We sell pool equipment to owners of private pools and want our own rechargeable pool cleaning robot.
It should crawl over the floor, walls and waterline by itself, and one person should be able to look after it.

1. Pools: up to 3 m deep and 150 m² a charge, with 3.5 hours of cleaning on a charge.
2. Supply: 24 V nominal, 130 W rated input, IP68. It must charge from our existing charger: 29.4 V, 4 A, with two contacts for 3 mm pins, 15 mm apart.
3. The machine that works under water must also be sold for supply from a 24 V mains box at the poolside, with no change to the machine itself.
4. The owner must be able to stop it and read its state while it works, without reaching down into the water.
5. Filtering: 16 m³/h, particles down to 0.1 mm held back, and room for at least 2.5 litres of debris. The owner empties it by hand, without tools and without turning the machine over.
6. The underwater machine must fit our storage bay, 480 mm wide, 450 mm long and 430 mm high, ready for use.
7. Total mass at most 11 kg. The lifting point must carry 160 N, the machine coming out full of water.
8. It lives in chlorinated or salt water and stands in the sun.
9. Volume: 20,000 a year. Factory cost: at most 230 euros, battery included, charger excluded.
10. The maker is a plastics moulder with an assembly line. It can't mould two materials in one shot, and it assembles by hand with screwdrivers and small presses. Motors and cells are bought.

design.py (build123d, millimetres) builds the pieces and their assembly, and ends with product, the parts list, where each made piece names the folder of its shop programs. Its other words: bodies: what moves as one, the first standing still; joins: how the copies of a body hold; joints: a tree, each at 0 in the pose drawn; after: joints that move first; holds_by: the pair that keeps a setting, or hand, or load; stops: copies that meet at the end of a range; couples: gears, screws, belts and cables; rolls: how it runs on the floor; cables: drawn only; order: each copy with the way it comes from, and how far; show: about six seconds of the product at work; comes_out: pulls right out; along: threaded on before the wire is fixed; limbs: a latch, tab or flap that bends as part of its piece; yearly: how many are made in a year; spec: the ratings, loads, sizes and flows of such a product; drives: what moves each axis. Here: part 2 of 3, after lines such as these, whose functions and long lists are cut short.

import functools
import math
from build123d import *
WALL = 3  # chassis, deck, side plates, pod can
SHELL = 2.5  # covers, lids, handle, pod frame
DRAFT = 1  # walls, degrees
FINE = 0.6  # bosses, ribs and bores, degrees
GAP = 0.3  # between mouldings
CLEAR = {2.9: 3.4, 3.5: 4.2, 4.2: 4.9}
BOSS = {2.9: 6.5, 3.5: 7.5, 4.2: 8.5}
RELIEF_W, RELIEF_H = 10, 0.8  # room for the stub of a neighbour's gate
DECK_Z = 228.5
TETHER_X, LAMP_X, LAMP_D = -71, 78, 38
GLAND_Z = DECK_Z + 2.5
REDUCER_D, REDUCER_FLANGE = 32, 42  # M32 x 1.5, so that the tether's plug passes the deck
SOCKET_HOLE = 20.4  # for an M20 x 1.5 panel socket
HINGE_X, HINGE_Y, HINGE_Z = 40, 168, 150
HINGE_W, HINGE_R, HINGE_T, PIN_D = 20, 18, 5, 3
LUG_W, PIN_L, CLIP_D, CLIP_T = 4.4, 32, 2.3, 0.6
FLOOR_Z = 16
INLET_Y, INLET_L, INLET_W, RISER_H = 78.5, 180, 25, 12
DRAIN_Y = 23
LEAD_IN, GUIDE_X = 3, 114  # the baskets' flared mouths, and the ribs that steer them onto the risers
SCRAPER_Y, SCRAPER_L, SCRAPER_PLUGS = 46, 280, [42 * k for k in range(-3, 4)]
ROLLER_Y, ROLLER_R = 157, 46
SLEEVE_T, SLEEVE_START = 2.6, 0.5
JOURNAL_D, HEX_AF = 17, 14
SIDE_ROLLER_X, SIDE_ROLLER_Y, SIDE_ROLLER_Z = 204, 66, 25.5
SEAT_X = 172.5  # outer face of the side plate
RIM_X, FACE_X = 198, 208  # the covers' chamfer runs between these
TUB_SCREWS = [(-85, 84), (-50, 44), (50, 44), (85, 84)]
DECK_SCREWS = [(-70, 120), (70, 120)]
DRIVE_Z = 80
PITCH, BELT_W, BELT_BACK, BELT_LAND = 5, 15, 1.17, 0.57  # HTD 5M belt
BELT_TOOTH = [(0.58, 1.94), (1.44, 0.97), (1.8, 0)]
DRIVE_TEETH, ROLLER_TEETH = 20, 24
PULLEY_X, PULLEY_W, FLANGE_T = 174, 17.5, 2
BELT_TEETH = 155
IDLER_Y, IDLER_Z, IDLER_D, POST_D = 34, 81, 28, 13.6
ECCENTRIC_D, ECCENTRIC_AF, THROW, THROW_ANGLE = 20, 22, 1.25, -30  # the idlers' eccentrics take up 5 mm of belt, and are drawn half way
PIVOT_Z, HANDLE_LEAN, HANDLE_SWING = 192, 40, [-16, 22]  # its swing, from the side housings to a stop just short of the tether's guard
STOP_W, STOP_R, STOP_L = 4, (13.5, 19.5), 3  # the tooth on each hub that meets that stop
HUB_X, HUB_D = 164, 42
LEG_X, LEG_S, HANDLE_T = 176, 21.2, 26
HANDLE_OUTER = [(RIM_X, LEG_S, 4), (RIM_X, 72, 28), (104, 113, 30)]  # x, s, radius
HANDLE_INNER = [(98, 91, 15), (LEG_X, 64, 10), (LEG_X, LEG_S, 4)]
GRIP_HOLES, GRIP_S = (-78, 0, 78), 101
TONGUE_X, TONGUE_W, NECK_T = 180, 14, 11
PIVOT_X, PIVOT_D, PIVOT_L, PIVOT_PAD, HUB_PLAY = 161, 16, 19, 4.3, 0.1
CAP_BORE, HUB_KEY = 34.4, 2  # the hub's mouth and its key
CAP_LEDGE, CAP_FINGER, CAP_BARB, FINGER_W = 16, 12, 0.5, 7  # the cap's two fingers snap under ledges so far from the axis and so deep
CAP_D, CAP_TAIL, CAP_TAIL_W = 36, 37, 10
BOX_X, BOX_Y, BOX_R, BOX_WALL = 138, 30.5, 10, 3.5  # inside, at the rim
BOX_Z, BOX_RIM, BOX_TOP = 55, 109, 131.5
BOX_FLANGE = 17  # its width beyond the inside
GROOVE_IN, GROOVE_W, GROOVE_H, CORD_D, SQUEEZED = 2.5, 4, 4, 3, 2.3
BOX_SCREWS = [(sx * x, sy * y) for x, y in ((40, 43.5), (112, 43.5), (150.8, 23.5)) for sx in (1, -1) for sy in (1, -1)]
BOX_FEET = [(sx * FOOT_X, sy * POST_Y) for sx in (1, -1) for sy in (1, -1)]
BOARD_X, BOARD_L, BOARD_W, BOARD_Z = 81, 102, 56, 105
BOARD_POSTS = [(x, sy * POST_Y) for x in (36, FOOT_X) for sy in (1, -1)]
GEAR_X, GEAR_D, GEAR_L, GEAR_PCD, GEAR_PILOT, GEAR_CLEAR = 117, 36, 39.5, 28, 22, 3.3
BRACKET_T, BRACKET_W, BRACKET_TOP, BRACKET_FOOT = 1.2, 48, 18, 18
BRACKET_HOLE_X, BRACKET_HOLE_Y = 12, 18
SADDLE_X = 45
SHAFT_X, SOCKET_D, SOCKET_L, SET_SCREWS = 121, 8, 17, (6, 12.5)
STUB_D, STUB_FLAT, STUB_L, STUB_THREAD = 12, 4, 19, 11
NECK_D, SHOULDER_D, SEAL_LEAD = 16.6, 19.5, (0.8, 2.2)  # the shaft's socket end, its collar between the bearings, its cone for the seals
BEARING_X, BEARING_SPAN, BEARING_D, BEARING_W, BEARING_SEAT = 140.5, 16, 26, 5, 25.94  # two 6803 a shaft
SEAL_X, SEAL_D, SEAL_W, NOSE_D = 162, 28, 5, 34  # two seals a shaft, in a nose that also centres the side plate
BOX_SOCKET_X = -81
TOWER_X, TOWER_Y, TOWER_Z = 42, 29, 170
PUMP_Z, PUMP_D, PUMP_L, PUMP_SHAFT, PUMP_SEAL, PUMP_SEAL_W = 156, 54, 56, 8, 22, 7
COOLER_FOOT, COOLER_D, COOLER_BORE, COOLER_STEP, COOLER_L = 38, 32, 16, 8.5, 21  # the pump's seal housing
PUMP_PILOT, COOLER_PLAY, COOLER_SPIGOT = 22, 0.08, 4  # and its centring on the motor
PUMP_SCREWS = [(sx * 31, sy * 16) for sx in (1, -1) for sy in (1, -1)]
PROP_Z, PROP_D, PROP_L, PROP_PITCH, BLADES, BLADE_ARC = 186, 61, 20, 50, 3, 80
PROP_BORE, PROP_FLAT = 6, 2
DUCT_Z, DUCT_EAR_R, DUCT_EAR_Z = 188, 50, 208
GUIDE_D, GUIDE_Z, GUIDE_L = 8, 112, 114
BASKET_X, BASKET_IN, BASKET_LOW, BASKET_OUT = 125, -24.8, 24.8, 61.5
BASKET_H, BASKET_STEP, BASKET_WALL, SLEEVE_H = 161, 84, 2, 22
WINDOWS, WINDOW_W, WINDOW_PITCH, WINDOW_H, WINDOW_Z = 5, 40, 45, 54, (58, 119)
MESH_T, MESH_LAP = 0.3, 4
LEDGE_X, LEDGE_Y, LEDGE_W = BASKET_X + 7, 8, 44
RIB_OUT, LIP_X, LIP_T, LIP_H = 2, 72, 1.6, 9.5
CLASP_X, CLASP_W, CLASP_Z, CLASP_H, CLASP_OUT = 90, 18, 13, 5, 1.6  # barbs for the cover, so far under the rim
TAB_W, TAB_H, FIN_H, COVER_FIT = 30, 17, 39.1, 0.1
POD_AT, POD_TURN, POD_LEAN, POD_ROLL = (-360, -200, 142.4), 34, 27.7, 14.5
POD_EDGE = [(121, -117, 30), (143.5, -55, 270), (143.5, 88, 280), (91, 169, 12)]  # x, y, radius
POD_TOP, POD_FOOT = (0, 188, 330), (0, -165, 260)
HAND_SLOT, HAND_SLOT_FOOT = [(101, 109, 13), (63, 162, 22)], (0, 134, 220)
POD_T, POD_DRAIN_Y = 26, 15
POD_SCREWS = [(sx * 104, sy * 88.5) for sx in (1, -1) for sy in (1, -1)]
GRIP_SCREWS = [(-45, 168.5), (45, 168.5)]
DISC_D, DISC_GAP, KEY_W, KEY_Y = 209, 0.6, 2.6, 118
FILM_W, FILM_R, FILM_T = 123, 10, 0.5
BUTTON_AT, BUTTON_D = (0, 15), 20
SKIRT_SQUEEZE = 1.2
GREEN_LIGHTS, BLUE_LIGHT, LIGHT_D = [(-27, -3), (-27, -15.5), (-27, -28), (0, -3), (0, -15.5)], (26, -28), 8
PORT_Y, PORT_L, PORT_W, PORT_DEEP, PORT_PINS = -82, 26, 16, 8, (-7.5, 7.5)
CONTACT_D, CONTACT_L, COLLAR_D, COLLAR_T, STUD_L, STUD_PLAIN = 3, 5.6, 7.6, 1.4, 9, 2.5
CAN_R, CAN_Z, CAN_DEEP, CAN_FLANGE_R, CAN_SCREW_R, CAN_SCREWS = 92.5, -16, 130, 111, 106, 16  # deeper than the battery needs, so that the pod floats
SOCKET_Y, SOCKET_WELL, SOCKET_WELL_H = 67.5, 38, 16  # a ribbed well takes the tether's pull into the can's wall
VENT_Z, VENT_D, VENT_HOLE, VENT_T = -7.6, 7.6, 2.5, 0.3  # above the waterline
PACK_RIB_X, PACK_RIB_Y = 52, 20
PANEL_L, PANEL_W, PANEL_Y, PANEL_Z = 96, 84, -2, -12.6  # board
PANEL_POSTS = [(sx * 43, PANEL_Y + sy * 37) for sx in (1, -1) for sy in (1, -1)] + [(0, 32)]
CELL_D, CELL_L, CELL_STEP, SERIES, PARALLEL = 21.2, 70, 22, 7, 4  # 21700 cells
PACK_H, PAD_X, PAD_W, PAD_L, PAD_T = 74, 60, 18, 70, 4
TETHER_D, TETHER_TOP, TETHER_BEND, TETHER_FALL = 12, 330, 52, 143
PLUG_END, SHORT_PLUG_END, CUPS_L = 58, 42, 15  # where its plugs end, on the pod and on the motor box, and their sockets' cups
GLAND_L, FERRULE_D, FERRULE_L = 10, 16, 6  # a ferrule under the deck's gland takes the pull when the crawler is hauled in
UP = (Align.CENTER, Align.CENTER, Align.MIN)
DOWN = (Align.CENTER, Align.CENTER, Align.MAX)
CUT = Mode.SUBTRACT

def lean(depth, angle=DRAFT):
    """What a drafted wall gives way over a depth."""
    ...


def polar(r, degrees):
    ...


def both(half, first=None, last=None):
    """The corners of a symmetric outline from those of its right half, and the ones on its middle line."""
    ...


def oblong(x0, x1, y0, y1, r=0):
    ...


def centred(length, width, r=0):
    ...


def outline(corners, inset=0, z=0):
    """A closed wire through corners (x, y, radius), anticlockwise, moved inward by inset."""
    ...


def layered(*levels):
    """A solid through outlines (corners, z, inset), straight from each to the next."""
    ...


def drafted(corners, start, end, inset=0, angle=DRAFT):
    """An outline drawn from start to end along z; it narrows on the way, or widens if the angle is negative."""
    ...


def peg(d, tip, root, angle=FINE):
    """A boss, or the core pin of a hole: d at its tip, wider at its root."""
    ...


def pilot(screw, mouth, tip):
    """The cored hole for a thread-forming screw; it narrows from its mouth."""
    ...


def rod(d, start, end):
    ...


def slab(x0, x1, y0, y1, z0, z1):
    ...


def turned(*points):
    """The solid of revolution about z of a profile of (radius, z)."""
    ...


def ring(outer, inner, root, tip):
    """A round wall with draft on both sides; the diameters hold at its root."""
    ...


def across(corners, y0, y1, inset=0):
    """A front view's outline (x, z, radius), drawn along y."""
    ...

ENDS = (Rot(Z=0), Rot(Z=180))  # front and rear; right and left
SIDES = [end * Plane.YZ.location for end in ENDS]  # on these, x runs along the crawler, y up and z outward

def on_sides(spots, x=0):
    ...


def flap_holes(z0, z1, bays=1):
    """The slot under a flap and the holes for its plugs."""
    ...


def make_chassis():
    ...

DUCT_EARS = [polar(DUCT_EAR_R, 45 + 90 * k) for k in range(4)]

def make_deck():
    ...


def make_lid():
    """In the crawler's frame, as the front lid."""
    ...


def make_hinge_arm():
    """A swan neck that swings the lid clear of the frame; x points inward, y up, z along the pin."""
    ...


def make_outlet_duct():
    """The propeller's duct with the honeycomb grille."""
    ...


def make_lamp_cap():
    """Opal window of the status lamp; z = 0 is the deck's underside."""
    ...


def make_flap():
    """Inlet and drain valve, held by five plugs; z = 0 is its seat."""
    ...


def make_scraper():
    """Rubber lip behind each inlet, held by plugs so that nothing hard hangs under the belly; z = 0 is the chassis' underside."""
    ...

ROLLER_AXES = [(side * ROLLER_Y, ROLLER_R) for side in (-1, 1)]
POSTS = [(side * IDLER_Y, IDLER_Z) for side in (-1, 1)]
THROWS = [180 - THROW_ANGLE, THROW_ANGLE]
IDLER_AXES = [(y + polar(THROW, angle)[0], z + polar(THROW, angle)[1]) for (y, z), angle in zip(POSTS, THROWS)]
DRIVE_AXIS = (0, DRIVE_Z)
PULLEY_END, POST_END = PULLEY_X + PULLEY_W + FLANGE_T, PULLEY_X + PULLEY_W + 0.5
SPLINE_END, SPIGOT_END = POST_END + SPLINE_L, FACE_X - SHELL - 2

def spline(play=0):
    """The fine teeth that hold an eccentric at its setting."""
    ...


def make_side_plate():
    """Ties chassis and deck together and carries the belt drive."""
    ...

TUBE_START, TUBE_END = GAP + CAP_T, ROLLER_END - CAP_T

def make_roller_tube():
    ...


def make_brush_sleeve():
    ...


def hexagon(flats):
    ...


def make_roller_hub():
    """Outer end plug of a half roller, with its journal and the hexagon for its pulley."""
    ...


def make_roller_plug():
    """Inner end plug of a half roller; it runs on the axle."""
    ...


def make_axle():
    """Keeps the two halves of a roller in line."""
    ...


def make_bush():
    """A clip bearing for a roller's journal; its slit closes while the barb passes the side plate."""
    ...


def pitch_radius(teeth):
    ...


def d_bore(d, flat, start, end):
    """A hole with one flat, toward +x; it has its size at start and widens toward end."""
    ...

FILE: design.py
def make_idler():
    start, end, r = SEAT_X + GAP, POST_END - GAP, IDLER_D / 2
    with BuildPart() as idler:
        add(turned((0, start), (r + 2.5, start), (r + 2.5, start + FLANGE_T), (r + 0.1, start + FLANGE_T), (r - 0.1, end), (0, end)))
        add(peg(ECCENTRIC_D - 0.15, start, end), mode=CUT)
    return idler.part


def eccentric_bore():
    return peg(POST_D + 0.2, POST_END, SEAT_X) + drafted(spline(0.15), SPLINE_END, POST_END, angle=-FINE)


def make_eccentric():
    """An idler's journal, which lies toward +x of its post. Drawn out of its teeth, it is turned by its hexagon to tension the belt."""
    with BuildPart() as eccentric:
        with Locations((THROW, 0)):
            add([peg(ECCENTRIC_D - 0.4, SEAT_X, POST_END), drafted(hexagon(ECCENTRIC_AF), POST_END, SPLINE_END)])
        add(eccentric_bore(), mode=CUT)
    return eccentric.part


@functools.cache
def belt_path():
    """The belt's pitch line, clockwise from the top of the drive pulley: arcs (centre, radius, first angle, angle turned) and the straight runs after them."""
    back = -(IDLER_D / 2 + BELT_BACK)  # a negative radius: the belt's back lies on that wheel
    wheels = [(DRIVE_AXIS, pitch_radius(DRIVE_TEETH)), (IDLER_AXES[1], back), (ROLLER_AXES[1], pitch_radius(ROLLER_TEETH)), (ROLLER_AXES[0], pitch_radius(ROLLER_TEETH)), (IDLER_AXES[0], back)]
    runs = []
    for (a, ra), (b, rb) in zip(wheels, wheels[1:] + wheels[:1]):
        apart = math.dist(a, b)
        runs.append((math.atan2(b[1] - a[1], b[0] - a[0]) + math.acos((ra - rb) / apart), math.sqrt(apart**2 - (ra - rb) ** 2)))
    return [(centre, r, runs[k - 1][0], (math.copysign(1, r) * (runs[k - 1][0] - runs[k][0])) % math.tau, runs[k][1]) for k, (centre, r) in enumerate(wheels)]


BELT_L = sum(abs(r) * wrap + run for _, r, _, wrap, run in belt_path())  # 2.4 more than the belt: that takes up the wheels' play and leaves it taut


def on_belt(s, out):
    """The point s along the belt from the top of the drive pulley, and so far outside the pitch line."""
    s = (s + belt_path()[0][1] * belt_path()[0][3] / 2) % BELT_L
    for (x, y), r, first, wrap, run in belt_path():
        turn, beyond = first - min(s, abs(r) * wrap) / r, max(s - abs(r) * wrap, 0)
        if beyond <= run + 1e-6:
            return x + (r + out) * math.cos(turn) + beyond * math.sin(turn), y + (r + out) * math.sin(turn) - beyond * math.cos(turn)
        s -= abs(r) * wrap + run


def roller_phase(k):
    """The turn in degrees at which the grooves of roller pulley k meet the belt's teeth."""
    teeth = [on_belt(n * BELT_L / BELT_TEETH, 0) for n in range(BELT_TEETH)]
    x, y = (min, max)[k](teeth)
    return math.degrees(math.atan2(y - ROLLER_R, x - ROLLER_AXES[k][0])) % (360 / ROLLER_TEETH)


def make_belt():
    half = [(u, -BELT_LAND - depth) for u, depth in BELT_TOOTH]
    tooth = [(-u, h) for u, h in half[::-1]] + half
    back, s = [], -belt_path()[0][1] * belt_path()[0][3] / 2
    for _, r, _, wrap, run in belt_path():
        arc = [on_belt(s + abs(r) * wrap * share, BELT_BACK) for share in (0, 0.5, 1)]
        s += abs(r) * wrap + run
        back += [Edge.make_three_point_arc(*arc), Edge.make_line(arc[2], on_belt(s, BELT_BACK))]
    inside = Wire.make_polygon([on_belt(k * BELT_L / BELT_TEETH + u, h) for k in range(BELT_TEETH) for u, h in tooth])
    with BuildPart() as belt:
        extrude(Face(Wire(back), [inside]), amount=BELT_W, dir=(0, 0, 1))
    return belt.part


# Handle

HANDLE = [*HANDLE_INNER, *HANDLE_OUTER, *[(-x, s, r) for x, s, r in (*HANDLE_OUTER[::-1], *HANDLE_INNER[::-1])]]
HANDLE_PEGS = [(40, GRIP_S + 1), (145, 84.5)]


def handle_room():
    half = HANDLE_T / 2
    return layered((HANDLE, 0, SHELL), (HANDLE, half - 4.5, SHELL + lean(half)), (HANDLE, half - SHELL, 4.6))


def make_handle_shell():
    """Two of these are welded face to face; x across, y from the pivot to the grip."""
    half = HANDLE_T / 2
    with BuildPart() as shell:
        add(layered((HANDLE, 0, 0), (HANDLE, half - 3.5, lean(half)), (HANDLE, half, 3.4)))
        add(handle_room(), mode=CUT)
        with Locations(HANDLE_PEGS):
            add([peg(3.8, 0, half - 1), peg(2.8, -3, 0)])
        with Locations([(-x, s) for x, s in HANDLE_PEGS]):
            add(peg(6, 0, half - 1))
            add(peg(2.8, half - SHELL, 0), mode=CUT)
        with Locations([(x, GRIP_S) for x in GRIP_HOLES]):  # vents
            add(rod(3, 0, half), mode=CUT)
        with Locations([(side * (TONGUE_X + TONGUE_W / 2), LEG_S) for side in (1, -1)]):  # notches for the hubs' tongues
            add(drafted(centred(TONGUE_W + 0.4, 10), 0, NECK_T / 2), mode=CUT)
    return shell.part


def ledge_window():
    """Under each ledge the hub's floor is open, for the mould's steel and to drain it."""
    half, flare = FINGER_W / 2 + 0.7, lean(RIM_X - CAP_FINGER - HUB_X, 3)
    return layered((oblong(CAP_LEDGE - 1 - flare, CAP_BORE / 2 + 0.2, -half - flare, half + flare), HUB_X, 0), (oblong(CAP_LEDGE - 1, CAP_BORE / 2 - 0.1, -half, half), RIM_X - CAP_FINGER, 0))


def make_handle_hub():
    """y toward the grip, z outward from the crawler's middle."""
    r, neck, head = HUB_D / 2, NECK_T / 2, HANDLE_T / 2 - 5.2
    tongue = both([(neck, LEG_S - 2, 0), (neck, LEG_S + 3, 0), (head, LEG_S + 3, 0), (head, LEG_S + 20, 2)])
    sleeve_end, floor, bore = PIVOT_X + PIVOT_L - SQUEEZED, HUB_X + WALL, CAP_BORE / 2
    ledge = [(CAP_LEDGE, FINGER_W / 2 + 0.5, 0), (CAP_LEDGE + 0.05, FINGER_W / 2 + 0.45, 2.5), (bore, FINGER_W / 2 + 0.4, 5.5)]
    with BuildPart() as hub:
        add(turned((0, HUB_X), (r - 0.2, HUB_X), (r, TONGUE_X), (r - 0.4, RIM_X), (0, RIM_X)))
        add(drafted(oblong(3 - HANDLE_T / 2, HANDLE_T / 2 - 3, 10, LEG_S, 1), TONGUE_X, RIM_X, angle=FINE))  # shoulder under the leg
        add(drafted(tongue, TONGUE_X, TONGUE_X + TONGUE_W, angle=FINE))
        add(drafted(oblong(-head + 2.6, head - 2.6, LEG_S + 5.6, LEG_S + 17.4, 1), TONGUE_X + TONGUE_W, TONGUE_X + WALL), mode=CUT)
        add(drafted(oblong(-neck + 2.8, neck - 2.8, LEG_S + 1.5, LEG_S + 8, 1), TONGUE_X + TONGUE_W, TONGUE_X + WALL), mode=CUT)
        add(turned((0, floor), (bore - 0.3, floor), (bore, RIM_X - 0.6), (bore + 0.4, RIM_X), (0, RIM_X)), mode=CUT)
        with Locations(ENDS):
            add(layered(*[(oblong(x, bore + 1, -half, half), RIM_X - CAP_FINGER + up, 0) for x, half, up in ledge]))
            add(ledge_window(), mode=CUT)
        add(drafted(oblong(-HUB_KEY / 2, HUB_KEY / 2, bore - 2, bore + 1), floor, RIM_X - 1, -0.3, FINE))
        add(drafted(oblong(-STOP_W / 2, STOP_W / 2, *STOP_R, 0.5), HUB_X, HUB_X - STOP_L, angle=FINE))
        add(drafted(oblong(-3, 3, -r - 1, 1 - bore), RIM_X - 1.2, RIM_X, angle=-3), mode=CUT)  # a blade levers the cap off here
        add(peg(PIVOT_D + 6, sleeve_end, HUB_X + 1))
        add(peg(PIVOT_D + 0.2, HUB_X, sleeve_end), mode=CUT)
    return hub.part


def make_handle_pivot():
    """A flanged journal, bolted to the deck; a rubber ring under its flange brakes the handle."""
    r, end = PIVOT_D / 2, PIVOT_X + PIVOT_L
    with BuildPart() as pivot:
        add(turned((2.75, PIVOT_X), (r - 0.5, PIVOT_X), (r - 0.1, PIVOT_X + 0.5), (r + 0.12, end), (r + 4, end), (r + 4, end + WALL), (5.4, end + WALL), (5.1, PIVOT_X + 3.5), (2.75, PIVOT_X + 3.5)))
    return pivot.part


FINGER_BACK = [(CAP_LEDGE - 1.4, -CAP_FINGER - 3, 0), (CAP_LEDGE - 1.7, 0, 0)]


def make_handle_cap():
    """The green cap over the pivot's screw; z = 0 is the hub's rim."""
    r, face, barb = CAP_BORE / 2 - 0.06, CAP_LEDGE - 0.1, CAP_LEDGE + CAP_BARB
    finger = [*FINGER_BACK[::-1], (face - 0.4, -CAP_FINGER - 3, 0), (barb, -CAP_FINGER - CAP_BARB - 0.6, 0), (barb, -CAP_FINGER - CAP_BARB - 0.1, 0), (face, -CAP_FINGER, 0), (face, 0, 0)]
    with BuildPart() as cap:
        with BuildSketch():
            Circle(CAP_D / 2)
            with Locations((0, CAP_TAIL / 2)):
                SlotCenterToCenter(CAP_TAIL, CAP_TAIL_W, rotation=90)
        extrude(amount=2)
        chamfer(cap.faces().sort_by(Axis.Z)[-1].edges(), 0.7)
        with BuildPart():  # a skirt centres it and takes the hub's key
            add(ring(2 * r, 2 * r - 3.2, 0, -6))
            add([drafted(centred(*size), 0, -6, -0.15, -FINE) for size in ((CAP_D, FINGER_W + 5), (HUB_KEY, CAP_D))], mode=CUT)
        with Locations(ENDS):
            add(across(finger, -FINGER_W / 2, FINGER_W / 2))
    return cap.part


# Motor box, in the crawler's frame

BOX = centred(2 * BOX_X, 2 * BOX_Y, BOX_R)
TOWER = centred(2 * TOWER_X, 2 * TOWER_Y, 14)
BOX_FLOOR, GROOVE_Z = BOX_Z + WALL, BOX_RIM - GROOVE_H
BRACKET_SCREWS = [(side * (GEAR_X + BRACKET_HOLE_X), way * BRACKET_HOLE_Y) for side in (1, -1) for way in (1, -1)]
NOSE_END = SEAL_X + 2 * SEAL_W + 0.5
GEAR_HOLES = [polar(GEAR_PCD / 2, 45 + 90 * k) for k in range(4)]
BOX_SEAL = round(outline(BOX, -GROOVE_IN - GROOVE_W / 2).length / math.pi - CORD_D)
PUMP_END = PROP_Z + PROP_L - PUMP_Z - 0.5


def box_room():
    return drafted(BOX, BOX_RIM, BOX_FLOOR)


def shaft_bore():
    """Stepped seat of an output shaft's bearings and seals."""
    steps = [(BEARING_D / 2 - 2, BOX_X - 2), (BEARING_D / 2 - 2, BEARING_X), (BEARING_SEAT / 2, BEARING_X), (BEARING_SEAT / 2, SEAL_X - 0.4), (BEARING_SEAT / 2 + 0.4, SEAL_X), (SEAL_D / 2, SEAL_X), (SEAL_D / 2, NOSE_END - 0.5), (SEAL_D / 2 + 0.4, NOSE_END)]
    return turned((0, BOX_X - 2), *steps, (0, NOSE_END))


def make_motor_box():
    under = GROOVE_Z - BOX_WALL
    posts = sorted({*BOX_FEET, *BOARD_POSTS})
    with BuildPart() as box:
        add(drafted(BOX, GROOVE_Z, BOX_Z, -BOX_WALL))
        add(drafted(BOX, under, GROOVE_Z, -BOX_FLANGE))
        add(drafted(BOX, GROOVE_Z, BOX_RIM, -GROOVE_IN - GROOVE_W - 2))
        with Locations(BOX_SCREWS):
            add([peg(BOSS[3.5], BOX_RIM, GROOVE_Z), peg(BOSS[3.5], under - WALL, under)])
            add(pilot(3.5, BOX_RIM, under - WALL), mode=CUT)
        with BuildPart(mode=CUT):  # groove for the O-ring
            add(drafted(BOX, GROOVE_Z, BOX_RIM, -GROOVE_IN - GROOVE_W, -DRAFT))
            add(drafted(BOX, GROOVE_Z, BOX_RIM, -GROOVE_IN), mode=CUT)
        with Locations(on_sides([DRIVE_AXIS])):
            add(peg(NOSE_D, NOSE_END, BOX_X))
        with Locations(BRACKET_SCREWS):
            add(peg(BOSS[3.5], BOX_Z - 12, BOX_Z))
        add(box_room(), mode=CUT)
        with BuildPart(*[end * Pos(SADDLE_X) for end in ENDS]):  # saddles that catch the motors in a fall
            add(drafted(centred(2.4, 28), BOX_FLOOR, BOX_FLOOR + 9, angle=FINE))
            add(Pos(0, 0, DRIVE_Z) * Rot(Y=90) * rod(GEAR_D + 0.4, -2, 2), mode=CUT)
        for x, y in posts:
            top = BOARD_Z if (x, y) in BOARD_POSTS else BOX_Z + 22
            with Locations((x, y)):
                add(peg(7.6, top, BOX_FLOOR))
                add(drafted(centred(2.2, 7), BOX_FLOOR, top - 4, angle=FINE).moved(Pos(0, math.copysign(5, y))))
                add(pilot(4.2, BOX_Z, top - 13 if top == BOARD_Z else top - WALL), mode=CUT)
                if top == BOARD_Z:
                    add(pilot(2.9, top, top - 10), mode=CUT)
        with Locations(BRACKET_SCREWS):
            add(pilot(3.5, BOX_FLOOR, BOX_Z - 9.5), mode=CUT)
        with Locations(on_sides([DRIVE_AXIS])):
            add(shaft_bore(), mode=CUT)
    return box.part


@functools.cache
def box_lid_room():
    return drafted(BOX, BOX_RIM, BOX_TOP - BOX_WALL) + drafted(TOWER, TOWER_Z - BOX_WALL, BOX_RIM + 5, angle=-FINE)


def make_motor_box_lid():
    roof, flange = TOWER_Z - BOX_WALL, BOX_RIM + BOX_WALL
    with BuildPart() as lid:
        add(drafted(BOX, BOX_RIM, flange, -BOX_FLANGE))
        add(drafted(BOX, BOX_RIM, BOX_TOP, -BOX_WALL))
        add(drafted(TOWER, TOWER_Z, BOX_TOP - 1, -BOX_WALL, -FINE))
        with BuildPart():  # the tongue that squeezes the O-ring
            add(drafted(BOX, BOX_RIM, GROOVE_Z + SQUEEZED, -GROOVE_IN - GROOVE_W + GAP))
            add(drafted(BOX, BOX_RIM, GROOVE_Z + SQUEEZED, -GROOVE_IN - GAP, -DRAFT), mode=CUT)
        add(box_lid_room(), mode=CUT)
        with Locations(BOX_SCREWS):
            add(rod(CLEAR[3.5], BOX_RIM, flange), mode=CUT)
        with Locations(PUMP_SCREWS):
            add(peg(BOSS[3.5], PUMP_Z, roof))
            add(pilot(3.5, PUMP_Z, roof + 0.8), mode=CUT)
        add(ring(COOLER_FOOT + 6, COOLER_FOOT + GAP, roof, PUMP_Z + 1))  # centres the seal housing and closes its O-ring in
        add(peg(COOLER_D + GAP, TOWER_Z, roof), mode=CUT)
        with Locations((BOX_SOCKET_X, 0)):
            add(rod(SOCKET_HOLE, BOX_RIM, BOX_TOP), mode=CUT)
        with Locations((LAMP_X, 0)):
            add(peg(GUIDE_D + 5.5, BOX_TOP + 10, BOX_TOP))
            add(peg(GUIDE_D + 0.15, BOX_TOP - BOX_WALL, BOX_TOP + 10), mode=CUT)
    return lid.part


def make_seal_housing():
    """Carries the pump's two lip seals and leads the motor's heat out into the water; z = 0 lies on the motor's flange."""
    foot, r, bore, seal, centring = COOLER_FOOT / 2, COOLER_D / 2, COOLER_BORE / 2, PUMP_SEAL / 2, (PUMP_PILOT + COOLER_PLAY) / 2
    outside = [(foot - 0.3, 0), (foot, 0.3), (foot, COOLER_STEP - 0.3), (foot - 0.3, COOLER_STEP), (r, COOLER_STEP), (r, COOLER_L - 1), (r - 1, COOLER_L)]
    inside = [(seal + 0.6, COOLER_L), (seal, COOLER_L - 0.6), (seal, COOLER_L - 2 * PUMP_SEAL_W), (bore, COOLER_L - 2 * PUMP_SEAL_W), (bore, COOLER_SPIGOT), (centring, COOLER_SPIGOT), (centring, 0.5), (centring + 0.5, 0)]
    with BuildPart() as housing:
        with BuildSketch(Plane.XZ):
            Polygon(*outside, *inside, align=None)
        revolve(axis=Axis.Z)
    return housing.part


def make_box_seal():
    """An O-ring, as it lies in the motor box's groove."""
    path = outline(BOX, -GROOVE_IN - GROOVE_W / 2)
    with BuildPart() as seal:
        with BuildSketch(Plane(path @ 0, z_dir=path % 0)):
            Circle(CORD_D / 2)
        sweep(path=path)
    return seal.part


def make_motor_bracket():
    """z = 0 is the box's floor, x = 0 the gearbox's face."""
    t, axis = BRACKET_T, DRIVE_Z - BOX_FLOOR
    section = [(0, 0, 2 * t), (BRACKET_FOOT, 0, 0), (BRACKET_FOOT, t, 0), (t, t, t), (t, axis + BRACKET_TOP, 0), (0, axis + BRACKET_TOP, 0)]
    with BuildPart() as bracket:
        add(across(section, -BRACKET_W / 2, BRACKET_W / 2))
        with Locations(Pos(0, 0, axis) * Plane.YZ.location):
            Cylinder(GEAR_PILOT / 2 + 0.05, 3 * t, mode=CUT)
            with Locations(GEAR_HOLES):
                Cylinder(GEAR_CLEAR / 2, 3 * t, mode=CUT)
        with Locations([(BRACKET_HOLE_X, way * BRACKET_HOLE_Y) for way in (1, -1)]):
            Cylinder(CLEAR[3.5] / 2, 3 * t, mode=CUT)
    return bracket.part


SHAFT_L = PULLEY_X - SHAFT_X  # up to the pulley's shoulder
NECK_L, SHOULDER = BEARING_X - SHAFT_X - 2, (BEARING_X + BEARING_W - SHAFT_X, BEARING_X + BEARING_SPAN - SHAFT_X)


def make_output_shaft():
    """z = 0 is its inner end; set screws and flat lie toward +x."""
    r, stub, end = JOURNAL_D / 2, STUB_D / 2, SHAFT_L + STUB_L
    tapped, neck, (drop, cone) = end - STUB_THREAD, NECK_D / 2, SEAL_LEAD
    collar = [(r, SHOULDER[0]), (SHOULDER_D / 2, SHOULDER[0]), (SHOULDER_D / 2, SHOULDER[1]), (r, SHOULDER[1])]
    with BuildPart() as shaft:
        add(turned((0, 0), (neck - 0.5, 0), (neck, 0.5), (neck, NECK_L), (r, NECK_L + 0.6), *collar, (r, SHAFT_L - cone), (r - drop, SHAFT_L), (stub, SHAFT_L), (stub, end - 0.5), (stub - 0.5, end), (0, end)))
        add(turned((0, 0), (SOCKET_D / 2, 0), (SOCKET_D / 2, SOCKET_L), (3.9, SOCKET_L), (3.9, SOCKET_L + 1), (0, SOCKET_L + 2.4)), mode=CUT)
        add(turned((0, end), (0, tapped - 4), (1.65, tapped - 3), (1.65, tapped), (2, tapped), (2, end)), mode=CUT)  # M4
        add(slab(STUB_FLAT, stub, -stub, stub, SHAFT_L, end), mode=CUT)
        with Locations([Pos(0, 0, z) * Rot(Y=90) for z in SET_SCREWS]):
            Cylinder(2, r, align=UP, mode=CUT)  # M4
    return shaft.part


def blade_height(degrees):
    return PROP_L - 7.5 + degrees / 360 * PROP_PITCH


def blade_section(degrees):
    """A radial cut through a blade."""
    z, root, tip = blade_height(degrees), 5, PROP_D / 2
    edge = 1 - 0.45 * (2 * degrees / BLADE_ARC) ** 2
    corners = [(root, z - 1.8 * edge), (tip, z - edge), (tip, z + edge), (root, z + 1.8 * edge)]
    return Wire.make_polygon([(*polar(r, degrees), h) for r, h in corners])


BLADE_CUTS = [BLADE_ARC * (k / 6 - 0.5) for k in range(7)]


def make_propeller():
    """Right-handed: turning clockwise, seen from above, it lifts the water."""
    with BuildPart() as propeller:
        add(peg(13, 0, PROP_L))
        with PolarLocations(0, BLADES):
            add(Solid.make_loft([blade_section(a) for a in BLADE_CUTS]))
        add(d_bore(PROP_BORE + 0.06, PROP_FLAT + 0.03, PROP_L, 0), mode=CUT)
    return propeller.part


# Filters


def basket_shape(inset=0):
    low, high = (oblong(-BASKET_X, BASKET_X, BASKET_IN, y, 6) for y in (BASKET_LOW, BASKET_OUT))
    return drafted(low, BASKET_H, inset, inset) + drafted(high, BASKET_H, BASKET_STEP + inset, inset)


def inlet_sleeve(grown=0):
    """It slips over the chassis' riser; its mouth is flared."""
    plan, top, fit, bend = centred(INLET_L + GAP, INLET_W, 4), SLEEVE_H - (0 if grown else WALL), -GAP / 2 - grown, LEAD_IN + 0.4 * grown
    return layered((plan, 0, fit - bend), (plan, bend, fit + lean(bend)), (plan, top, fit + lean(top)))


def window_spots():
    """Where the windows lie, each with z pointing out through its wall."""
    columns = [(k - (WINDOWS - 1) / 2) * WINDOW_PITCH for k in range(WINDOWS)]
    return [basket_wall(way, z) * Pos(x) for way, rows in ((-1, WINDOW_Z), (1, WINDOW_Z[1:])) for z in rows for x in columns]


def basket_wall(way, z):
    """The inner face of the basket's inner (-1) or outer (1) wall at a height."""
    y = (BASKET_IN, BASKET_OUT)[way > 0] - way * (BASKET_WALL + lean(BASKET_H - z))
    return Pos(0, y, z) * Rot(X=-way * (90 + DRAFT))


CLASPS = [Pos(x, y) * Rot(Z=turn) for y, turn in ((BASKET_OUT, 0), (BASKET_IN, 180)) for x in (CLASP_X, -CLASP_X)]  # y points out of the wall


def clasp_window(reach=LIP_T + 1):
    return slab(-CLASP_W / 2 - 1, CLASP_W / 2 + 1, GAP, reach, -CLASP_Z - 0.2, CLASP_H - CLASP_Z + 0.4)


def make_mesh(rows):
    with BuildPart() as mesh:
        Box((WINDOWS - 1) * WINDOW_PITCH + WINDOW_W + 2 * MESH_LAP, WINDOW_H + 2 * MESH_LAP + (rows - 1) * (WINDOW_Z[1] - WINDOW_Z[0]), MESH_T, align=UP)
    return mesh.part


def make_inner_mesh():
    return make_mesh(2)


def make_outer_mesh():
    return make_mesh(1)


INNER_MESH, OUTER_MESH = basket_wall(-1, sum(WINDOW_Z) / 2), basket_wall(1, WINDOW_Z[1])


def meshes():
    """Both lie on the mould's core, and the basket is moulded over them."""
    return [INNER_MESH * make_inner_mesh(), OUTER_MESH * make_outer_mesh()]


def make_filter_basket():
    barb = [(-0.5, 0, 0), (CLASP_OUT, 0, 0), (CLASP_OUT, 0.8, 0), (-0.2, CLASP_H, 0), (-0.5, CLASP_H, 0)]
    with BuildPart() as basket:
        add(basket_shape())
        with BuildSketch(Plane.XY.offset(BASKET_H)):  # finger ledges
            with Locations((0, LEDGE_Y)):
                RectangleRounded(2 * LEDGE_X, LEDGE_W, 4)
        extrude(amount=-SHELL)
        with BuildSketch(Plane.XY.offset(BASKET_WALL)):  # ribs that stiffen the window bars against the suction
            with Locations([((k - WINDOWS / 2) * WINDOW_PITCH, BASKET_IN) for k in range(1, WINDOWS)]):
                Polygon((-0.9, -RIB_OUT), (0.9, -RIB_OUT), (1.1, 3.5), (-1.1, 3.5), align=None)
        extrude(amount=BASKET_H - LIP_H - 2 * BASKET_WALL)
        with Locations(CLASPS):
            add(Pos(0, 0, BASKET_H - CLASP_Z) * Plane.YZ.location * drafted(barb, -CLASP_W / 2, CLASP_W / 2, angle=0))
        add(basket_shape(BASKET_WALL), mode=CUT)
        add(inlet_sleeve(BASKET_WALL))
        add(inlet_sleeve(), mode=CUT)
        add(flap_holes(SLEEVE_H - WALL, SLEEVE_H), mode=CUT)
        with Locations(window_spots()):
            add(drafted(centred(WINDOW_W, WINDOW_H, 3), -0.2, 3, angle=-3), mode=CUT)
        add(meshes(), mode=CUT)
    return basket.part


def make_filter_cover():
    """z = 0 is the basket's rim, which lies between its skirt and its lips. It fits either way round; its fin stands close under the lid and keeps the basket down."""
    rim, middle, beyond = oblong(-BASKET_X, BASKET_X, BASKET_IN, BASKET_OUT, 6), (BASKET_IN + BASKET_OUT) / 2, GAP + LIP_T
    with BuildPart() as cover:
        add(drafted(oblong(-BASKET_X, BASKET_X, BASKET_IN - beyond, BASKET_OUT + beyond, 6), 0, BASKET_WALL))
        add(layered((rim, 0, BASKET_WALL + COVER_FIT), (rim, -5, BASKET_WALL + COVER_FIT + lean(5)), (rim, -7, BASKET_WALL + 0.9)))
        add(drafted(rim, 0, -7, BASKET_WALL + COVER_FIT + LIP_T, -FINE), mode=CUT)
        for y in (BASKET_IN - beyond, BASKET_OUT + GAP):
            add(drafted(oblong(-LIP_X, LIP_X, y, y + LIP_T), 0, -LIP_H, angle=FINE))
        with Locations(CLASPS):
            add(drafted(oblong(-TAB_W / 2, TAB_W / 2, GAP, beyond), 0, -TAB_H, angle=FINE))
            add(clasp_window(), mode=CUT)
        with BuildPart(Pos(0, middle)):
            add(drafted(centred(120, 2.2), BASKET_WALL, FIN_H + 2, angle=FINE))
            add(across(both([(55, 0, 0), (28, FIN_H, 14)]), -2, 2), mode=Mode.INTERSECT)
        with Locations([(side * CLASP_X, middle) for side in (1, -1)]):  # a wet mesh holds air; it leaves here
            add(rod(3, 0, BASKET_WALL), mode=CUT)
    return cover.part


# Pod

POD = both(POD_EDGE, POD_FOOT, POD_TOP)
SLOT = both(HAND_SLOT, HAND_SLOT_FOOT)
SEAM_Z = -POD_T / 2
CAN_BOSSES = [polar(CAN_SCREW_R, (k + 0.5) * 360 / CAN_SCREWS) for k in range(CAN_SCREWS)]
CAN_FLOOR = WALL - CAN_DEEP
PACK_L, PACK_W = SERIES * CELL_STEP + 3, PARALLEL * CELL_STEP + 3
PORT_FLOOR, PIN_SEAT = -PORT_DEEP - WALL, 1.15
TAG_Z = PORT_FLOOR - 2.4 - 0.5  # a solder tag lies between two nuts
CAN_SEAL = 2 * (CAN_R + GROOVE_IN) + GROOVE_W - CORD_D


def pod_half(way, inset=0):
    """The front (1) or rear (-1) half of the pod's frame, or the room in it."""
    half, give = POD_T / 2, lean(POD_T / 2)
    levels = [(0, inset), (half - 3 - 0.45 * inset, inset + give), (half - inset, 3 + 0.55 * inset)]
    return layered(*[(POD, SEAM_Z + way * h, i) for h, i in levels]) - layered(*[(SLOT, SEAM_Z + way * h, -i) for h, i in levels])


def make_pod_front():
    with BuildPart() as shell:
        add(pod_half(1))
        add(pod_half(1, SHELL), mode=CUT)
        with Locations(POD_SCREWS):
            add(peg(BOSS[3.5], SEAM_Z, -1))
            add(pilot(3.5, SEAM_Z, 0), mode=CUT)
        with Locations(GRIP_SCREWS):
            add(peg(6.2, SEAM_Z, -1))
            add(pilot(2.9, SEAM_Z, -SHELL), mode=CUT)
        add(rod(DISC_D + 2 * DISC_GAP, -SHELL, 0), mode=CUT)
        add(drafted(oblong(-KEY_W / 2, KEY_W / 2, 90, KEY_Y, 1), -SHELL, 0, -0.2, 0), mode=CUT)  # slot for the disc's key
    return shell.part


def pod_wells():
    return [(POD_SCREWS, 3.5, 7.4), (GRIP_SCREWS, 2.9, 6)]


def pod_drain():
    """A slot in the seam: it lets the frame drain, and clears the front shell's gate."""
    return Pos(POD_EDGE[1][0] - SHELL / 2, POD_DRAIN_Y) * drafted(centred(2 * SHELL, RELIEF_W), SEAM_Z, SEAM_Z - RELIEF_H, angle=10)


def make_pod_rear():
    with BuildPart() as shell:
        add(pod_half(-1))
        add([pod_half(-1, SHELL), pod_drain()], mode=CUT)
        add(ring(2 * CAN_R + 13, 2 * CAN_R + 8, -POD_T + 1, CAN_Z - BOX_WALL))  # presses the can against the front shell
        add(peg(2 * CAN_R + 8, -POD_T + SHELL, -POD_T), mode=CUT)
        for spots, screw, well in pod_wells():
            with Locations(spots):
                add(peg(well + 3.2, SEAM_Z, -POD_T + 1))
                add(peg(well, SEAM_Z - SHELL, -POD_T), mode=CUT)
                add(rod(CLEAR[screw], SEAM_Z - SHELL, SEAM_Z), mode=CUT)
    return shell.part


def port_pocket():
    with BuildPart() as pocket:
        add(drafted(centred(PORT_L, PORT_W, 5), 0, -PORT_DEEP))
        add(drafted(oblong(-2.5, 2.5, 0, 13, 2), 0, -PORT_DEEP))  # keyway for the charger's plug
    return pocket.part


TONGUE_R = CAN_R + GROOVE_IN + GAP
VENT = Pos(GAP - TONGUE_R, 0, VENT_Z) * Rot(Y=90 + FINE)  # z points into the can


def vent_hole():
    return VENT * peg(VENT_HOLE, 0, -GROOVE_W - 1)


def make_pod_disc():
    """Lid of the battery can, with the control panel and the charging port."""
    r, seat = DISC_D / 2, VENT_D / 2 + 0.2
    with BuildPart() as disc:
        add(turned((0, 0), (r - 0.6, 0), (r, -0.6), (r, -SHELL), (CAN_FLANGE_R, -SHELL), (CAN_FLANGE_R, -SHELL - WALL), (r - WALL, -SHELL - WALL), (r - WALL - 1, -WALL), (0, -WALL)))
        add(drafted(oblong(-KEY_W / 2, KEY_W / 2, r - 2, KEY_Y, 1), -SHELL - WALL, 0, angle=FINE))
        add(ring(2 * (TONGUE_R + GROOVE_W - 2 * GAP), 2 * TONGUE_R, -WALL, CAN_Z + SQUEEZED))  # squeezes the O-ring
        add(VENT * drafted(oblong(-seat - 1, seat, -seat - 0.5, seat + 0.5), 0, -1.5, angle=-10))  # flat seat of the vent
        add(vent_hole(), mode=CUT)
        with PolarLocations(0, CAN_SCREWS, 180 / CAN_SCREWS):  # gussets tie the bosses to that ring
            add(drafted(oblong(TONGUE_R + 2, CAN_SCREW_R - 2, -1, 1), -WALL + 0.2, CAN_Z + GROOVE_H + 0.5, angle=FINE))
        with Locations(CAN_BOSSES):
            add(peg(BOSS[3.5], CAN_Z, -SHELL - 1))
            add(pilot(3.5, CAN_Z, -SHELL - WALL + 0.5), mode=CUT)
        with Locations(PANEL_POSTS):
            add(peg(BOSS[2.9], PANEL_Z + 1.6, -WALL))
            add(pilot(2.9, PANEL_Z + 1.6, -SHELL), mode=CUT)
        with Locations([(side * PAD_X, way * 22) for side in (1, -1) for way in (1, -1)]):  # these hold the battery down
            add(ring(14, 9.4, -WALL, CAN_FLOOR + PACK_H + 0.7 * PAD_T))
        with Locations((0, PORT_Y)):
            add(drafted(centred(PORT_L + 5, PORT_W + 5, 7), -WALL, PORT_FLOOR))
            add(drafted(oblong(-5, 5, 0, 15.5, 4), -WALL, PORT_FLOOR))
            add(port_pocket(), mode=CUT)
            with Locations([(x, 0) for x in PORT_PINS]):
                add(rod(3.3, PORT_FLOOR, 0), mode=CUT)
                add(rod(6.7, -PORT_DEEP - PIN_SEAT, 0), mode=CUT)  # seat of the pin's O-ring
        add(drafted(centred(FILM_W, FILM_W, FILM_R), -FILM_T, 0, -GAP, 0), mode=CUT)
        with Locations([*GREEN_LIGHTS, BLUE_LIGHT]):
            add(rod(LIGHT_D + 0.1, -WALL, 0), mode=CUT)
        with Locations(BUTTON_AT):
            add(rod(BUTTON_D, -WALL, 0), mode=CUT)
    return disc.part

FILM_HOLES = [(BUTTON_D + 0.4, *BUTTON_AT), *[(LIGHT_D + 0.4, *spot) for spot in (*GREEN_LIGHTS, BLUE_LIGHT)]]


def make_panel_film():
    with BuildPart() as film:
        with BuildSketch():
            RectangleRounded(FILM_W, FILM_W, FILM_R)
            for d, x, y in FILM_HOLES:
                with Locations((x, y)):
                    Circle(d / 2, mode=CUT)
        extrude(amount=FILM_T)
    return film.part


def make_lens():
    """z = 0 is the disc's underside."""
    r = LIGHT_D / 2
    with BuildPart() as lens:
        add(turned((2.4, -1.2), (r + 1.2, -1.2), (r + 1.2, 0), (r, 0), (r - 0.05, WALL), (r - 0.8, WALL + 0.4), (0, WALL + 0.4), (0, 1.6), (2.3, 1.6)))
    return lens.part


def make_button():
    """A silicone key; z = 0 is the disc's underside. The board squeezes its skirt, so that its flange seals, and its stem presses the switch."""
    r, foot = BUTTON_D / 2, PANEL_Z + 1.6 + WALL - SKIRT_SQUEEZE
    stem = [(0, -2.8), (2, -2.8), (2.3, 2.2)]
    skirt = [(r - 1.7, 2.2), (r - 1.4, foot), (r + 0.6, foot), (r + 1, -1.5), (r + 2.5, -1.5), (r + 2.5, 0), (r, 0)]
    with BuildPart() as button:
        add(turned(*stem, *skirt, (r - 0.05, WALL), (r - 1, WALL + 0.6), (0, WALL + 0.6)))
    return button.part


def make_charging_pin():
    """z = 0 is the underside of its collar; the stud is M3."""
    r, collar, tip = CONTACT_D / 2, COLLAR_D / 2, COLLAR_T + CONTACT_L
    with BuildPart() as pin:
        add(turned((0, -STUD_L), (r - 0.3, -STUD_L), (r, 0.4 - STUD_L), (r, 0), (collar, 0), (collar, COLLAR_T), (r, COLLAR_T), (r, tip - 0.6), (r - 0.5, tip), (0, tip)))
    return pin.part


def can_room():
    return peg(2 * (CAN_R - lean(CAN_DEEP + CAN_Z)), CAN_FLOOR, CAN_Z + GROOVE_H, DRAFT)


def make_battery_can():
    low, under, rim = CAN_R + WALL - lean(CAN_DEEP + CAN_Z), CAN_Z - BOX_WALL, CAN_Z + GROOVE_H
    inner, outer, top = CAN_R + GROOVE_IN, CAN_R + GROOVE_IN + GROOVE_W, CAN_FLOOR + SOCKET_WELL_H
    with BuildPart() as can:
        add(turned((0, -CAN_DEEP), (low - 2, -CAN_DEEP), (low, 2 - CAN_DEEP), (CAN_R + WALL, under), (CAN_FLANGE_R, under), (CAN_FLANGE_R - 0.1, CAN_Z), (outer + 2, CAN_Z), (outer + 1.9, rim), (outer + 0.1, rim), (outer, CAN_Z), (inner, CAN_Z), (inner - 0.1, rim), (0, rim)))
        with BuildPart(mode=CUT):
            add(can_room())
            for turn, reach, apart in ((0, PACK_L, PACK_RIB_Y), (180, PACK_L, PACK_RIB_Y), (90, PACK_W, PACK_RIB_X), (270, PACK_W, PACK_RIB_X)):
                with Locations([Rot(Z=turn) * Pos(reach / 2 + GAP, side * apart) for side in (1, -1)]):  # ribs from the wall to the battery
                    add(drafted(oblong(0, 45, -1.4, 1.4), CAN_FLOOR, CAN_FLOOR + PACK_H - 3, angle=FINE), mode=CUT)
            with BuildPart(Pos(0, SOCKET_Y), mode=CUT):  # the socket's well, tied to the wall and to those ribs
                add(peg(SOCKET_WELL + 4.4, top, CAN_FLOOR))
                for angle, reach in ((90, 30), (45, 35), (135, 35), (-15, 53.5), (195, 53.5)):
                    add(Rot(Z=angle) * drafted(oblong(0, reach, -1.1, 1.1), CAN_FLOOR, top, angle=FINE))
                add(peg(SOCKET_WELL, BOX_WALL - CAN_DEEP, top), mode=CUT)
        with Locations(CAN_BOSSES):
            add(rod(CLEAR[3.5], under, CAN_Z), mode=CUT)
        with Locations((0, SOCKET_Y)):
            add(rod(SOCKET_HOLE, -CAN_DEEP, top), mode=CUT)
    return can.part


def make_battery_pad():
    with BuildPart() as pad:
        with BuildSketch():
            RectangleRounded(PAD_W, PAD_L, 2)
        extrude(amount=PAD_T)
    return pad.part


# Boards


def make_board(length, width, holes):
    with BuildPart() as board:
        with BuildSketch():
            RectangleRounded(length, width, 3)
            with Locations(holes):
                Circle(1.6, mode=CUT)
        extrude(amount=1.6)
    return board.part


MAIN_HOLES = [(x - BOARD_X, y) for x, y in BOARD_POSTS]
PANEL_HOLES = [(x, y - PANEL_Y) for x, y in PANEL_POSTS]


def make_main_board():
    return make_board(BOARD_L, BOARD_W, MAIN_HOLES)


def make_panel_board():
    return make_board(PANEL_L, PANEL_W, PANEL_HOLES)


# Bought parts


def make_pan_screw(d, length, head, high, point):
    with BuildPart() as screw:
        add(turned((0, -length), (d / 2 - (0.4 * d if point > 1 else point), -length), (d / 2, point - length), (d / 2, 0), (head / 2, 0), (head / 2, 0.58 * high), (0.32 * head, high), (0, high)))
        with BuildSketch(Plane.XY.offset(high)):  # cross recess
            Rectangle(0.55 * head, 0.12 * head)
            Rectangle(0.12 * head, 0.55 * head)
        extrude(amount=-0.55 * high, mode=CUT)
    return screw.part


def make_set_screw():
    with BuildPart() as screw:
        add(turned((0, -5), (1.55, -5), (2, -4.5), (2, 0), (0, 0)))
        with BuildSketch():
            RegularPolygon(1, 6, major_radius=False)
        extrude(amount=-2, mode=CUT)
    return screw.part


def make_washer(bore, outside, thick):
    with BuildPart() as washer:
        Cylinder(outside / 2, thick, align=UP)
        Cylinder(bore / 2, thick, align=UP, mode=CUT)
    return washer.part


def make_nut(d, flats, thick, collar=0):
    with BuildPart() as nut:
        with BuildSketch():
            RegularPolygon(flats / 2, 6, major_radius=False)
        extrude(amount=thick)
        if collar:
            add(turned((0, thick), (0.47 * flats, thick), (0.4 * flats, thick + collar), (0, thick + collar)))
        Cylinder(d / 2, thick + collar, align=UP, mode=CUT)
    return nut.part


def make_dowel(length):
    r = PIN_D / 2
    with BuildPart() as pin:
        add(turned((0, 0), (r - 0.3, 0), (r, 0.3), (r, length - 0.3), (r - 0.3, length), (0, length)))
    return pin.part


CLIP_Z = HINGE_W / 2 + LUG_W + 2 * GAP


def make_hinge_pin():
    """z = 0 is the middle of the hinge."""
    r, head, end = PIN_D / 2, -CLIP_Z, PIN_L - CLIP_Z
    groove = [(r, CLIP_Z), (CLIP_D / 2, CLIP_Z), (CLIP_D / 2, CLIP_Z + CLIP_T + 0.04), (r, CLIP_Z + CLIP_T + 0.04)]
    with BuildPart() as pin:
        add(turned((0, head - 1), (2.5, head - 1), (2.5, head), (r, head), *groove, (r, end - 0.3), (r - 0.3, end), (0, end)))
    return pin.part


def make_e_clip():
    """Open toward -x."""
    with BuildPart() as clip:
        add(make_washer(CLIP_D, 6, CLIP_T))
        add(slab(-3, 0, -0.97, 0.97, 0, CLIP_T), mode=CUT)
    return clip.part


def make_o_ring(bore, cord):
    with BuildPart() as seal:
        Torus((bore + cord) / 2, cord / 2)
    return seal.part


def make_shaft_seal(d, outside, w):
    """z = 0 is its dry face; the sprung lip faces the water. Two stand in a row, with grease between them."""
    r, h = d / 2, (outside - d) / 2
    case = [(0.93, 0), (1, 0.1), (1, 0.9), (0.93, 1), (0.76, 1), (0.72, 0.95), (0.72, 0.28)]
    lip = [(0.3, 0.28), (0.25, 0.42), (0.41, 0.62), (0.36, 0.88), (0.3, 0.95), (0.23, 0.95), (0, 0.72), (0.2, 0.28), (0, 0.1), (0, 0.04), (0.22, 0)]
    with BuildPart() as seal:
        add(turned(*[(r + a * h, b * w) for a, b in case], *[(r + a * w, b * w) for a, b in lip]))
    return seal.part


def hexagon_bar(flats, start, end):
    return drafted(hexagon(flats), start, end, angle=0)


def gland_thread():
    """M20 x 1.5; z = 0 is the wall's outer face."""
    return turned((0, -GLAND_L), (9.3, -GLAND_L), (10, 0.7 - GLAND_L), (10, 2), (0, 2))


def make_reducer():
    """M32 x 1.5 to M20 x 1.5, with a round flange that bears at its rim; z = 0 is the deck's top."""
    r, flange, top = REDUCER_D / 2, REDUCER_FLANGE / 2, GLAND_Z - DECK_Z
    with BuildPart() as reducer:
        add(turned((10, -12), (r - 0.7, -12), (r, -11.3), (r, 0.4), (flange - 0.7, 0.4), (flange - 0.7, 0), (flange, 0), (flange, 0.6), (flange - 3.5, top), (10, top)))
    return reducer.part


def make_tether_socket():
    """z = 0 is the wall's outer face; its nose is threaded M20 x 1.5."""
    with BuildPart() as socket:
        add([gland_thread(), hexagon_bar(25, 1, 5), rod(20, 5, 15)])
        add(rod(14, 7, 15), mode=CUT)
        with PolarLocations(4, 4):  # solder cups
            add(rod(2.4, -CUPS_L, -GLAND_L))
    return socket.part


def make_tether_plug(cable_d, end, *tail):
    """As it sits on its socket, with its coupling nut."""
    with BuildPart() as plug:
        add(turned((0, 7), (6.9, 7), (6.9, 15), (10, 15), (10, 6), (13.5, 6), (13.5, 23), (11, 25), *tail, (8, end), (0, end)))
        add(rod(cable_d, 30, end), mode=CUT)
    return plug.part


def make_vent():
    """Lets the battery can breathe."""
    with BuildPart() as membrane:
        Cylinder(VENT_D / 2, VENT_T, align=UP)
    return membrane.part


def make_spiral_gland():
    foot, top, turns, bore = 21, 99, 5, TETHER_D / 2 + 0.2
    lead = (top - foot - 13) / turns
    with BuildPart() as gland:
        add(turned((0, foot), (12.6, foot), (10.2, top), (0, top)))
        with BuildPart(mode=Mode.PRIVATE) as slot:
            with BuildSketch(Plane.XZ):
                with Locations((9.5, 0)):
                    Rectangle(8, 0.4 * lead)
            sweep(path=Helix(lead, lead / 2, 9.5, mode=Mode.PRIVATE), is_frenet=True)
        for k in range(2 * turns):
            add(Pos(0, 0, foot + 5 + k * lead / 2) * Rot(Z=180 * k + 100) * slot.part, mode=CUT)
        add([gland_thread(), hexagon_bar(26, 0, foot)])
        add([rod(TETHER_D, -GLAND_L, foot), rod(2 * bore, foot, top)], mode=CUT)  # its clamp grips the cable
    return gland.part


def make_gearbox():
    """z = 0 is its face; the shaft points to +z."""
    with BuildPart() as box:
        Cylinder(GEAR_D / 2, GEAR_L, align=DOWN)
        chamfer(box.edges(), 0.4)
        Cylinder(GEAR_PILOT / 2, 2.5, align=UP)
        with Locations(GEAR_HOLES):
            Cylinder(1.5, 14, mode=CUT)
        Cylinder(SOCKET_D / 2 + 0.1, 14, mode=CUT)
    return box.part


def make_gear_motor():
    end = -GEAR_L - 57
    with BuildPart() as motor:
        add(turned((0, -GEAR_L), (17.9, -GEAR_L), (17.9, end + 1), (16.9, end), (16.1, end), (16.1, end - 14), (0, end - 14)))  # can and encoder
        add(slab(2, 10, -7.5, 7.5, end - 14, end - 18.5))  # six-way socket
        add(slab(4, 10, -6.5, 6.5, end - 14.5, end - 18), mode=CUT)
    return motor.part


def make_gear_motor_shaft():
    with BuildPart() as shaft:
        add(turned((0, -7), (4, -7), (4, 19.6), (3.6, 20), (0, 20)))
        add(slab(3, 4, -4, 4, 5, 20), mode=CUT)
    return shaft.part


def make_pump_motor():
    """z = 0 is the face of its flange."""
    with BuildPart() as motor:
        add(rod(PUMP_D, -PUMP_L, 0))
        chamfer(motor.edges().sort_by(Axis.Z)[0], 2)
        with BuildSketch():
            RectangleRounded(72, 42, 5)
            with Locations(PUMP_SCREWS):
                Circle(CLEAR[3.5] / 2, mode=CUT)
        extrude(amount=-2.5)
        add(rod(PUMP_PILOT, 0, 3))
        add(rod(PUMP_SHAFT + 0.2, 6 - PUMP_L, 3), mode=CUT)
    return motor.part


def make_pump_shaft():
    shoulder, end = PROP_Z - PUMP_Z, PUMP_END
    with BuildPart() as shaft:
        add(turned((0, 6 - PUMP_L), (4, 6 - PUMP_L), (4, shoulder - 0.5), (3.7, shoulder), (3, shoulder), (3, end), (1.5, end), (1.5, end - 10), (0, end - 10)))
        add(slab(PROP_FLAT, 4, -4, 4, shoulder, end), mode=CUT)
    return shaft.part


CELLS = [((i - (SERIES - 1) / 2) * CELL_STEP, (j - (PARALLEL - 1) / 2) * CELL_STEP) for i in range(SERIES) for j in range(PARALLEL)]


def make_battery():
    """Seven rows of four cells between two holders, with the protection board on one side."""
    with BuildPart() as pack:
        with BuildSketch(Plane.XY, Plane.XY.offset(PACK_H - 9)):
            RectangleRounded(PACK_L, PACK_W, 10)
        extrude(amount=9)
        with Locations(CELLS):
            add(rod(CELL_D, 2, 2 + CELL_L))
        add(slab(-45, 45, -PACK_W / 2 - 7, -PACK_W / 2 + 1, 18, PACK_H - 2))
    return pack.part


def make_solder_tag():
    with BuildPart() as tag:
        with BuildSketch():
            Circle(3.2)
            with Locations((0, 6)):
                SlotOverall(14, 3.4, rotation=90)
            Circle(1.6, mode=CUT)
            with Locations((0, 11)):
                Circle(0.9, mode=CUT)
        extrude(amount=0.5)
    return tag.part


def make_bearing_outer():
    return make_washer(19.9, BEARING_D, BEARING_W)


def make_bearing_inner():
    return make_washer(JOURNAL_D, 19.9, BEARING_W)


# Places. The side at +x is the crawler's own left; of two or four copies, the left and the front come first.

OVER = Rot(X=180)
FRONT_REAR = ENDS[::-1]
HALF_ROLLERS = ["left front", "left rear", "right rear", "right front"]
ROLLERS = [side * Pos(*axis) * Rot(Z=roller_phase(k)) for side in SIDES for k, axis in enumerate(ROLLER_AXES)]
DRIVES = on_sides([DRIVE_AXIS])
FLATS_UP = [drive * Rot(Z=90) for drive in DRIVES]
BEARINGS = [drive * Pos(0, 0, BEARING_X + k * BEARING_SPAN) for drive in DRIVES for k in (0, 1)]
ECCENTRICS = [side * Pos(post) * Rot(Z=angle) for side in SIDES for post, angle in zip(POSTS, THROWS)]
SIDE_ROLLERS = [place * Rot(Y=90) for place in on_sides([(way * SIDE_ROLLER_Y, SIDE_ROLLER_Z) for way in (-1, 1)], SIDE_ROLLER_X)]
HINGES = [end * Pos(side * HINGE_X, -HINGE_Y, HINGE_Z) * Plane.YZ.location for end in ENDS for side in (1, -1)]
BASKETS = [end * Pos(0, INLET_Y, FLOOR_Z + WALL) for end in FRONT_REAR]
HINGE_PINS = [place * Rot(X=180 * k) for k, place in enumerate(HINGES)]  # heads toward the middle
INLET_FLAPS = [place * Pos(0, 0, SLEEVE_H) for place in BASKETS]
DRAIN_FLAPS = [end * Pos(0, DRAIN_Y, FLOOR_Z) * Rot(Y=180) for end in FRONT_REAR]
PIVOTS = on_sides([(0, PIVOT_Z)])
HANDLE_AT = Pos(0, 0, PIVOT_Z) * Rot(X=90 - HANDLE_LEAN)
HUBS = [HANDLE_AT * Rot(Y=90 * side) for side in (1, -1)]
POD_TILT = Rot(Z=POD_TURN) * Rot(X=90 - POD_LEAN) * Rot(Z=-POD_ROLL)
POD_PLACE = Pos(POD_AT) * POD_TILT
SOCKETS = BOX_SOCKET, CAN_SOCKET = Pos(BOX_SOCKET_X, 0, BOX_TOP), POD_PLACE * Pos(0, SOCKET_Y, -CAN_DEEP) * OVER
REDUCER, GLAND = Pos(TETHER_X, 0, DECK_Z), Pos(TETHER_X, 0, GLAND_Z)
PORT = [POD_PLACE * Pos(x, PORT_Y) for x in PORT_PINS]


def at(piece, places, z=0, turn=Rot()):
    """Copies of a piece, each so far along z of its place."""
    return [place * Pos(0, 0, z) * turn * piece for place in places]


def spots(points, frame=Location()):
    return [frame * Pos(x, y) for x, y in points]


if __name__ == "__main__":
    screw_42, screw_35, screw_29 = make_pan_screw(4.2, 13, 8, 3.49, 3.36), make_pan_screw(3.5, 13, 6.6, 2.9, 2.8), make_pan_screw(2.9, 9.5, 5.5, 2.41, 2.32)
    screw_m3, screw_m4, screw_m5 = make_pan_screw(3, 6, 5.6, 2.4, 0.3), make_pan_screw(4, 10, 8, 3.1, 0.4), make_pan_screw(5, 16, 9.5, 3.7, 0.5)
    flap, lens, nut_m3 = make_flap(), make_lens(), make_nut(3, 5.5, 2.4)
    assembly = Compound(children=[
        make_chassis(),  # Chassis-1
        make_deck(),  # Deck-1
        make_outlet_duct(),  # Outlet duct-1
        *at(screw_35, spots(DUCT_EARS), DUCT_EAR_Z - WALL, OVER),  # Duct screw
        Pos(LAMP_X, 0, DECK_Z - WALL) * make_lamp_cap(),  # Lamp cap-1
        REDUCER * make_reducer(),  # Gland reducer-1
        REDUCER * Pos(0, 0, -WALL) * OVER * make_nut(REDUCER_D, 41, 7),  # Reducer nut-1
        GLAND * make_spiral_gland(),  # Strain relief-1
        GLAND * Pos(0, 0, -GLAND_L) * OVER * make_washer(TETHER_D, FERRULE_D, FERRULE_L),  # Tether ferrule-1
        *at(make_lid(), ENDS),  # Lid
        *at(make_hinge_arm(), HINGES),  # Hinge arm
        *at(make_hinge_pin(), HINGE_PINS),  # Hinge pin
        *at(make_e_clip(), HINGE_PINS, CLIP_Z),  # Hinge clip
        *at(flap, DRAIN_FLAPS),  # Drain flap
        *at(make_scraper(), [end * Pos(0, SCRAPER_Y) for end in FRONT_REAR], FLOOR_Z),  # Scraper
        *at(make_filter_basket(), BASKETS),  # Filter basket
        *at(make_filter_cover(), BASKETS, BASKET_H),  # Filter cover
        *at(make_inner_mesh(), [place * INNER_MESH for place in BASKETS]),  # Inner filter mesh
        *at(make_outer_mesh(), [place * OUTER_MESH for place in BASKETS]),  # Outer filter mesh
        *at(flap, INLET_FLAPS),  # Inlet flap
        *at(make_side_plate(), SIDES),  # Side plate
        *at(screw_42, on_sides([*TUB_SCREWS, *DECK_SCREWS]), SEAT_X),  # Plate screw
        *at(make_bush(), on_sides(ROLLER_AXES)),  # Bush
        *at(make_axle(), spots([(0, y) for y, _ in ROLLER_AXES]), ROLLER_R, Rot(Y=90)),  # Axle
        *at(make_roller_tube(), ROLLERS, TUBE_START),  # Roller tube
        *at(make_roller_hub(), ROLLERS),  # Roller hub
        *at(make_roller_plug(), ROLLERS),  # Roller plug
        *at(make_brush_sleeve(), ROLLERS, SLEEVE_START),  # Brush sleeve
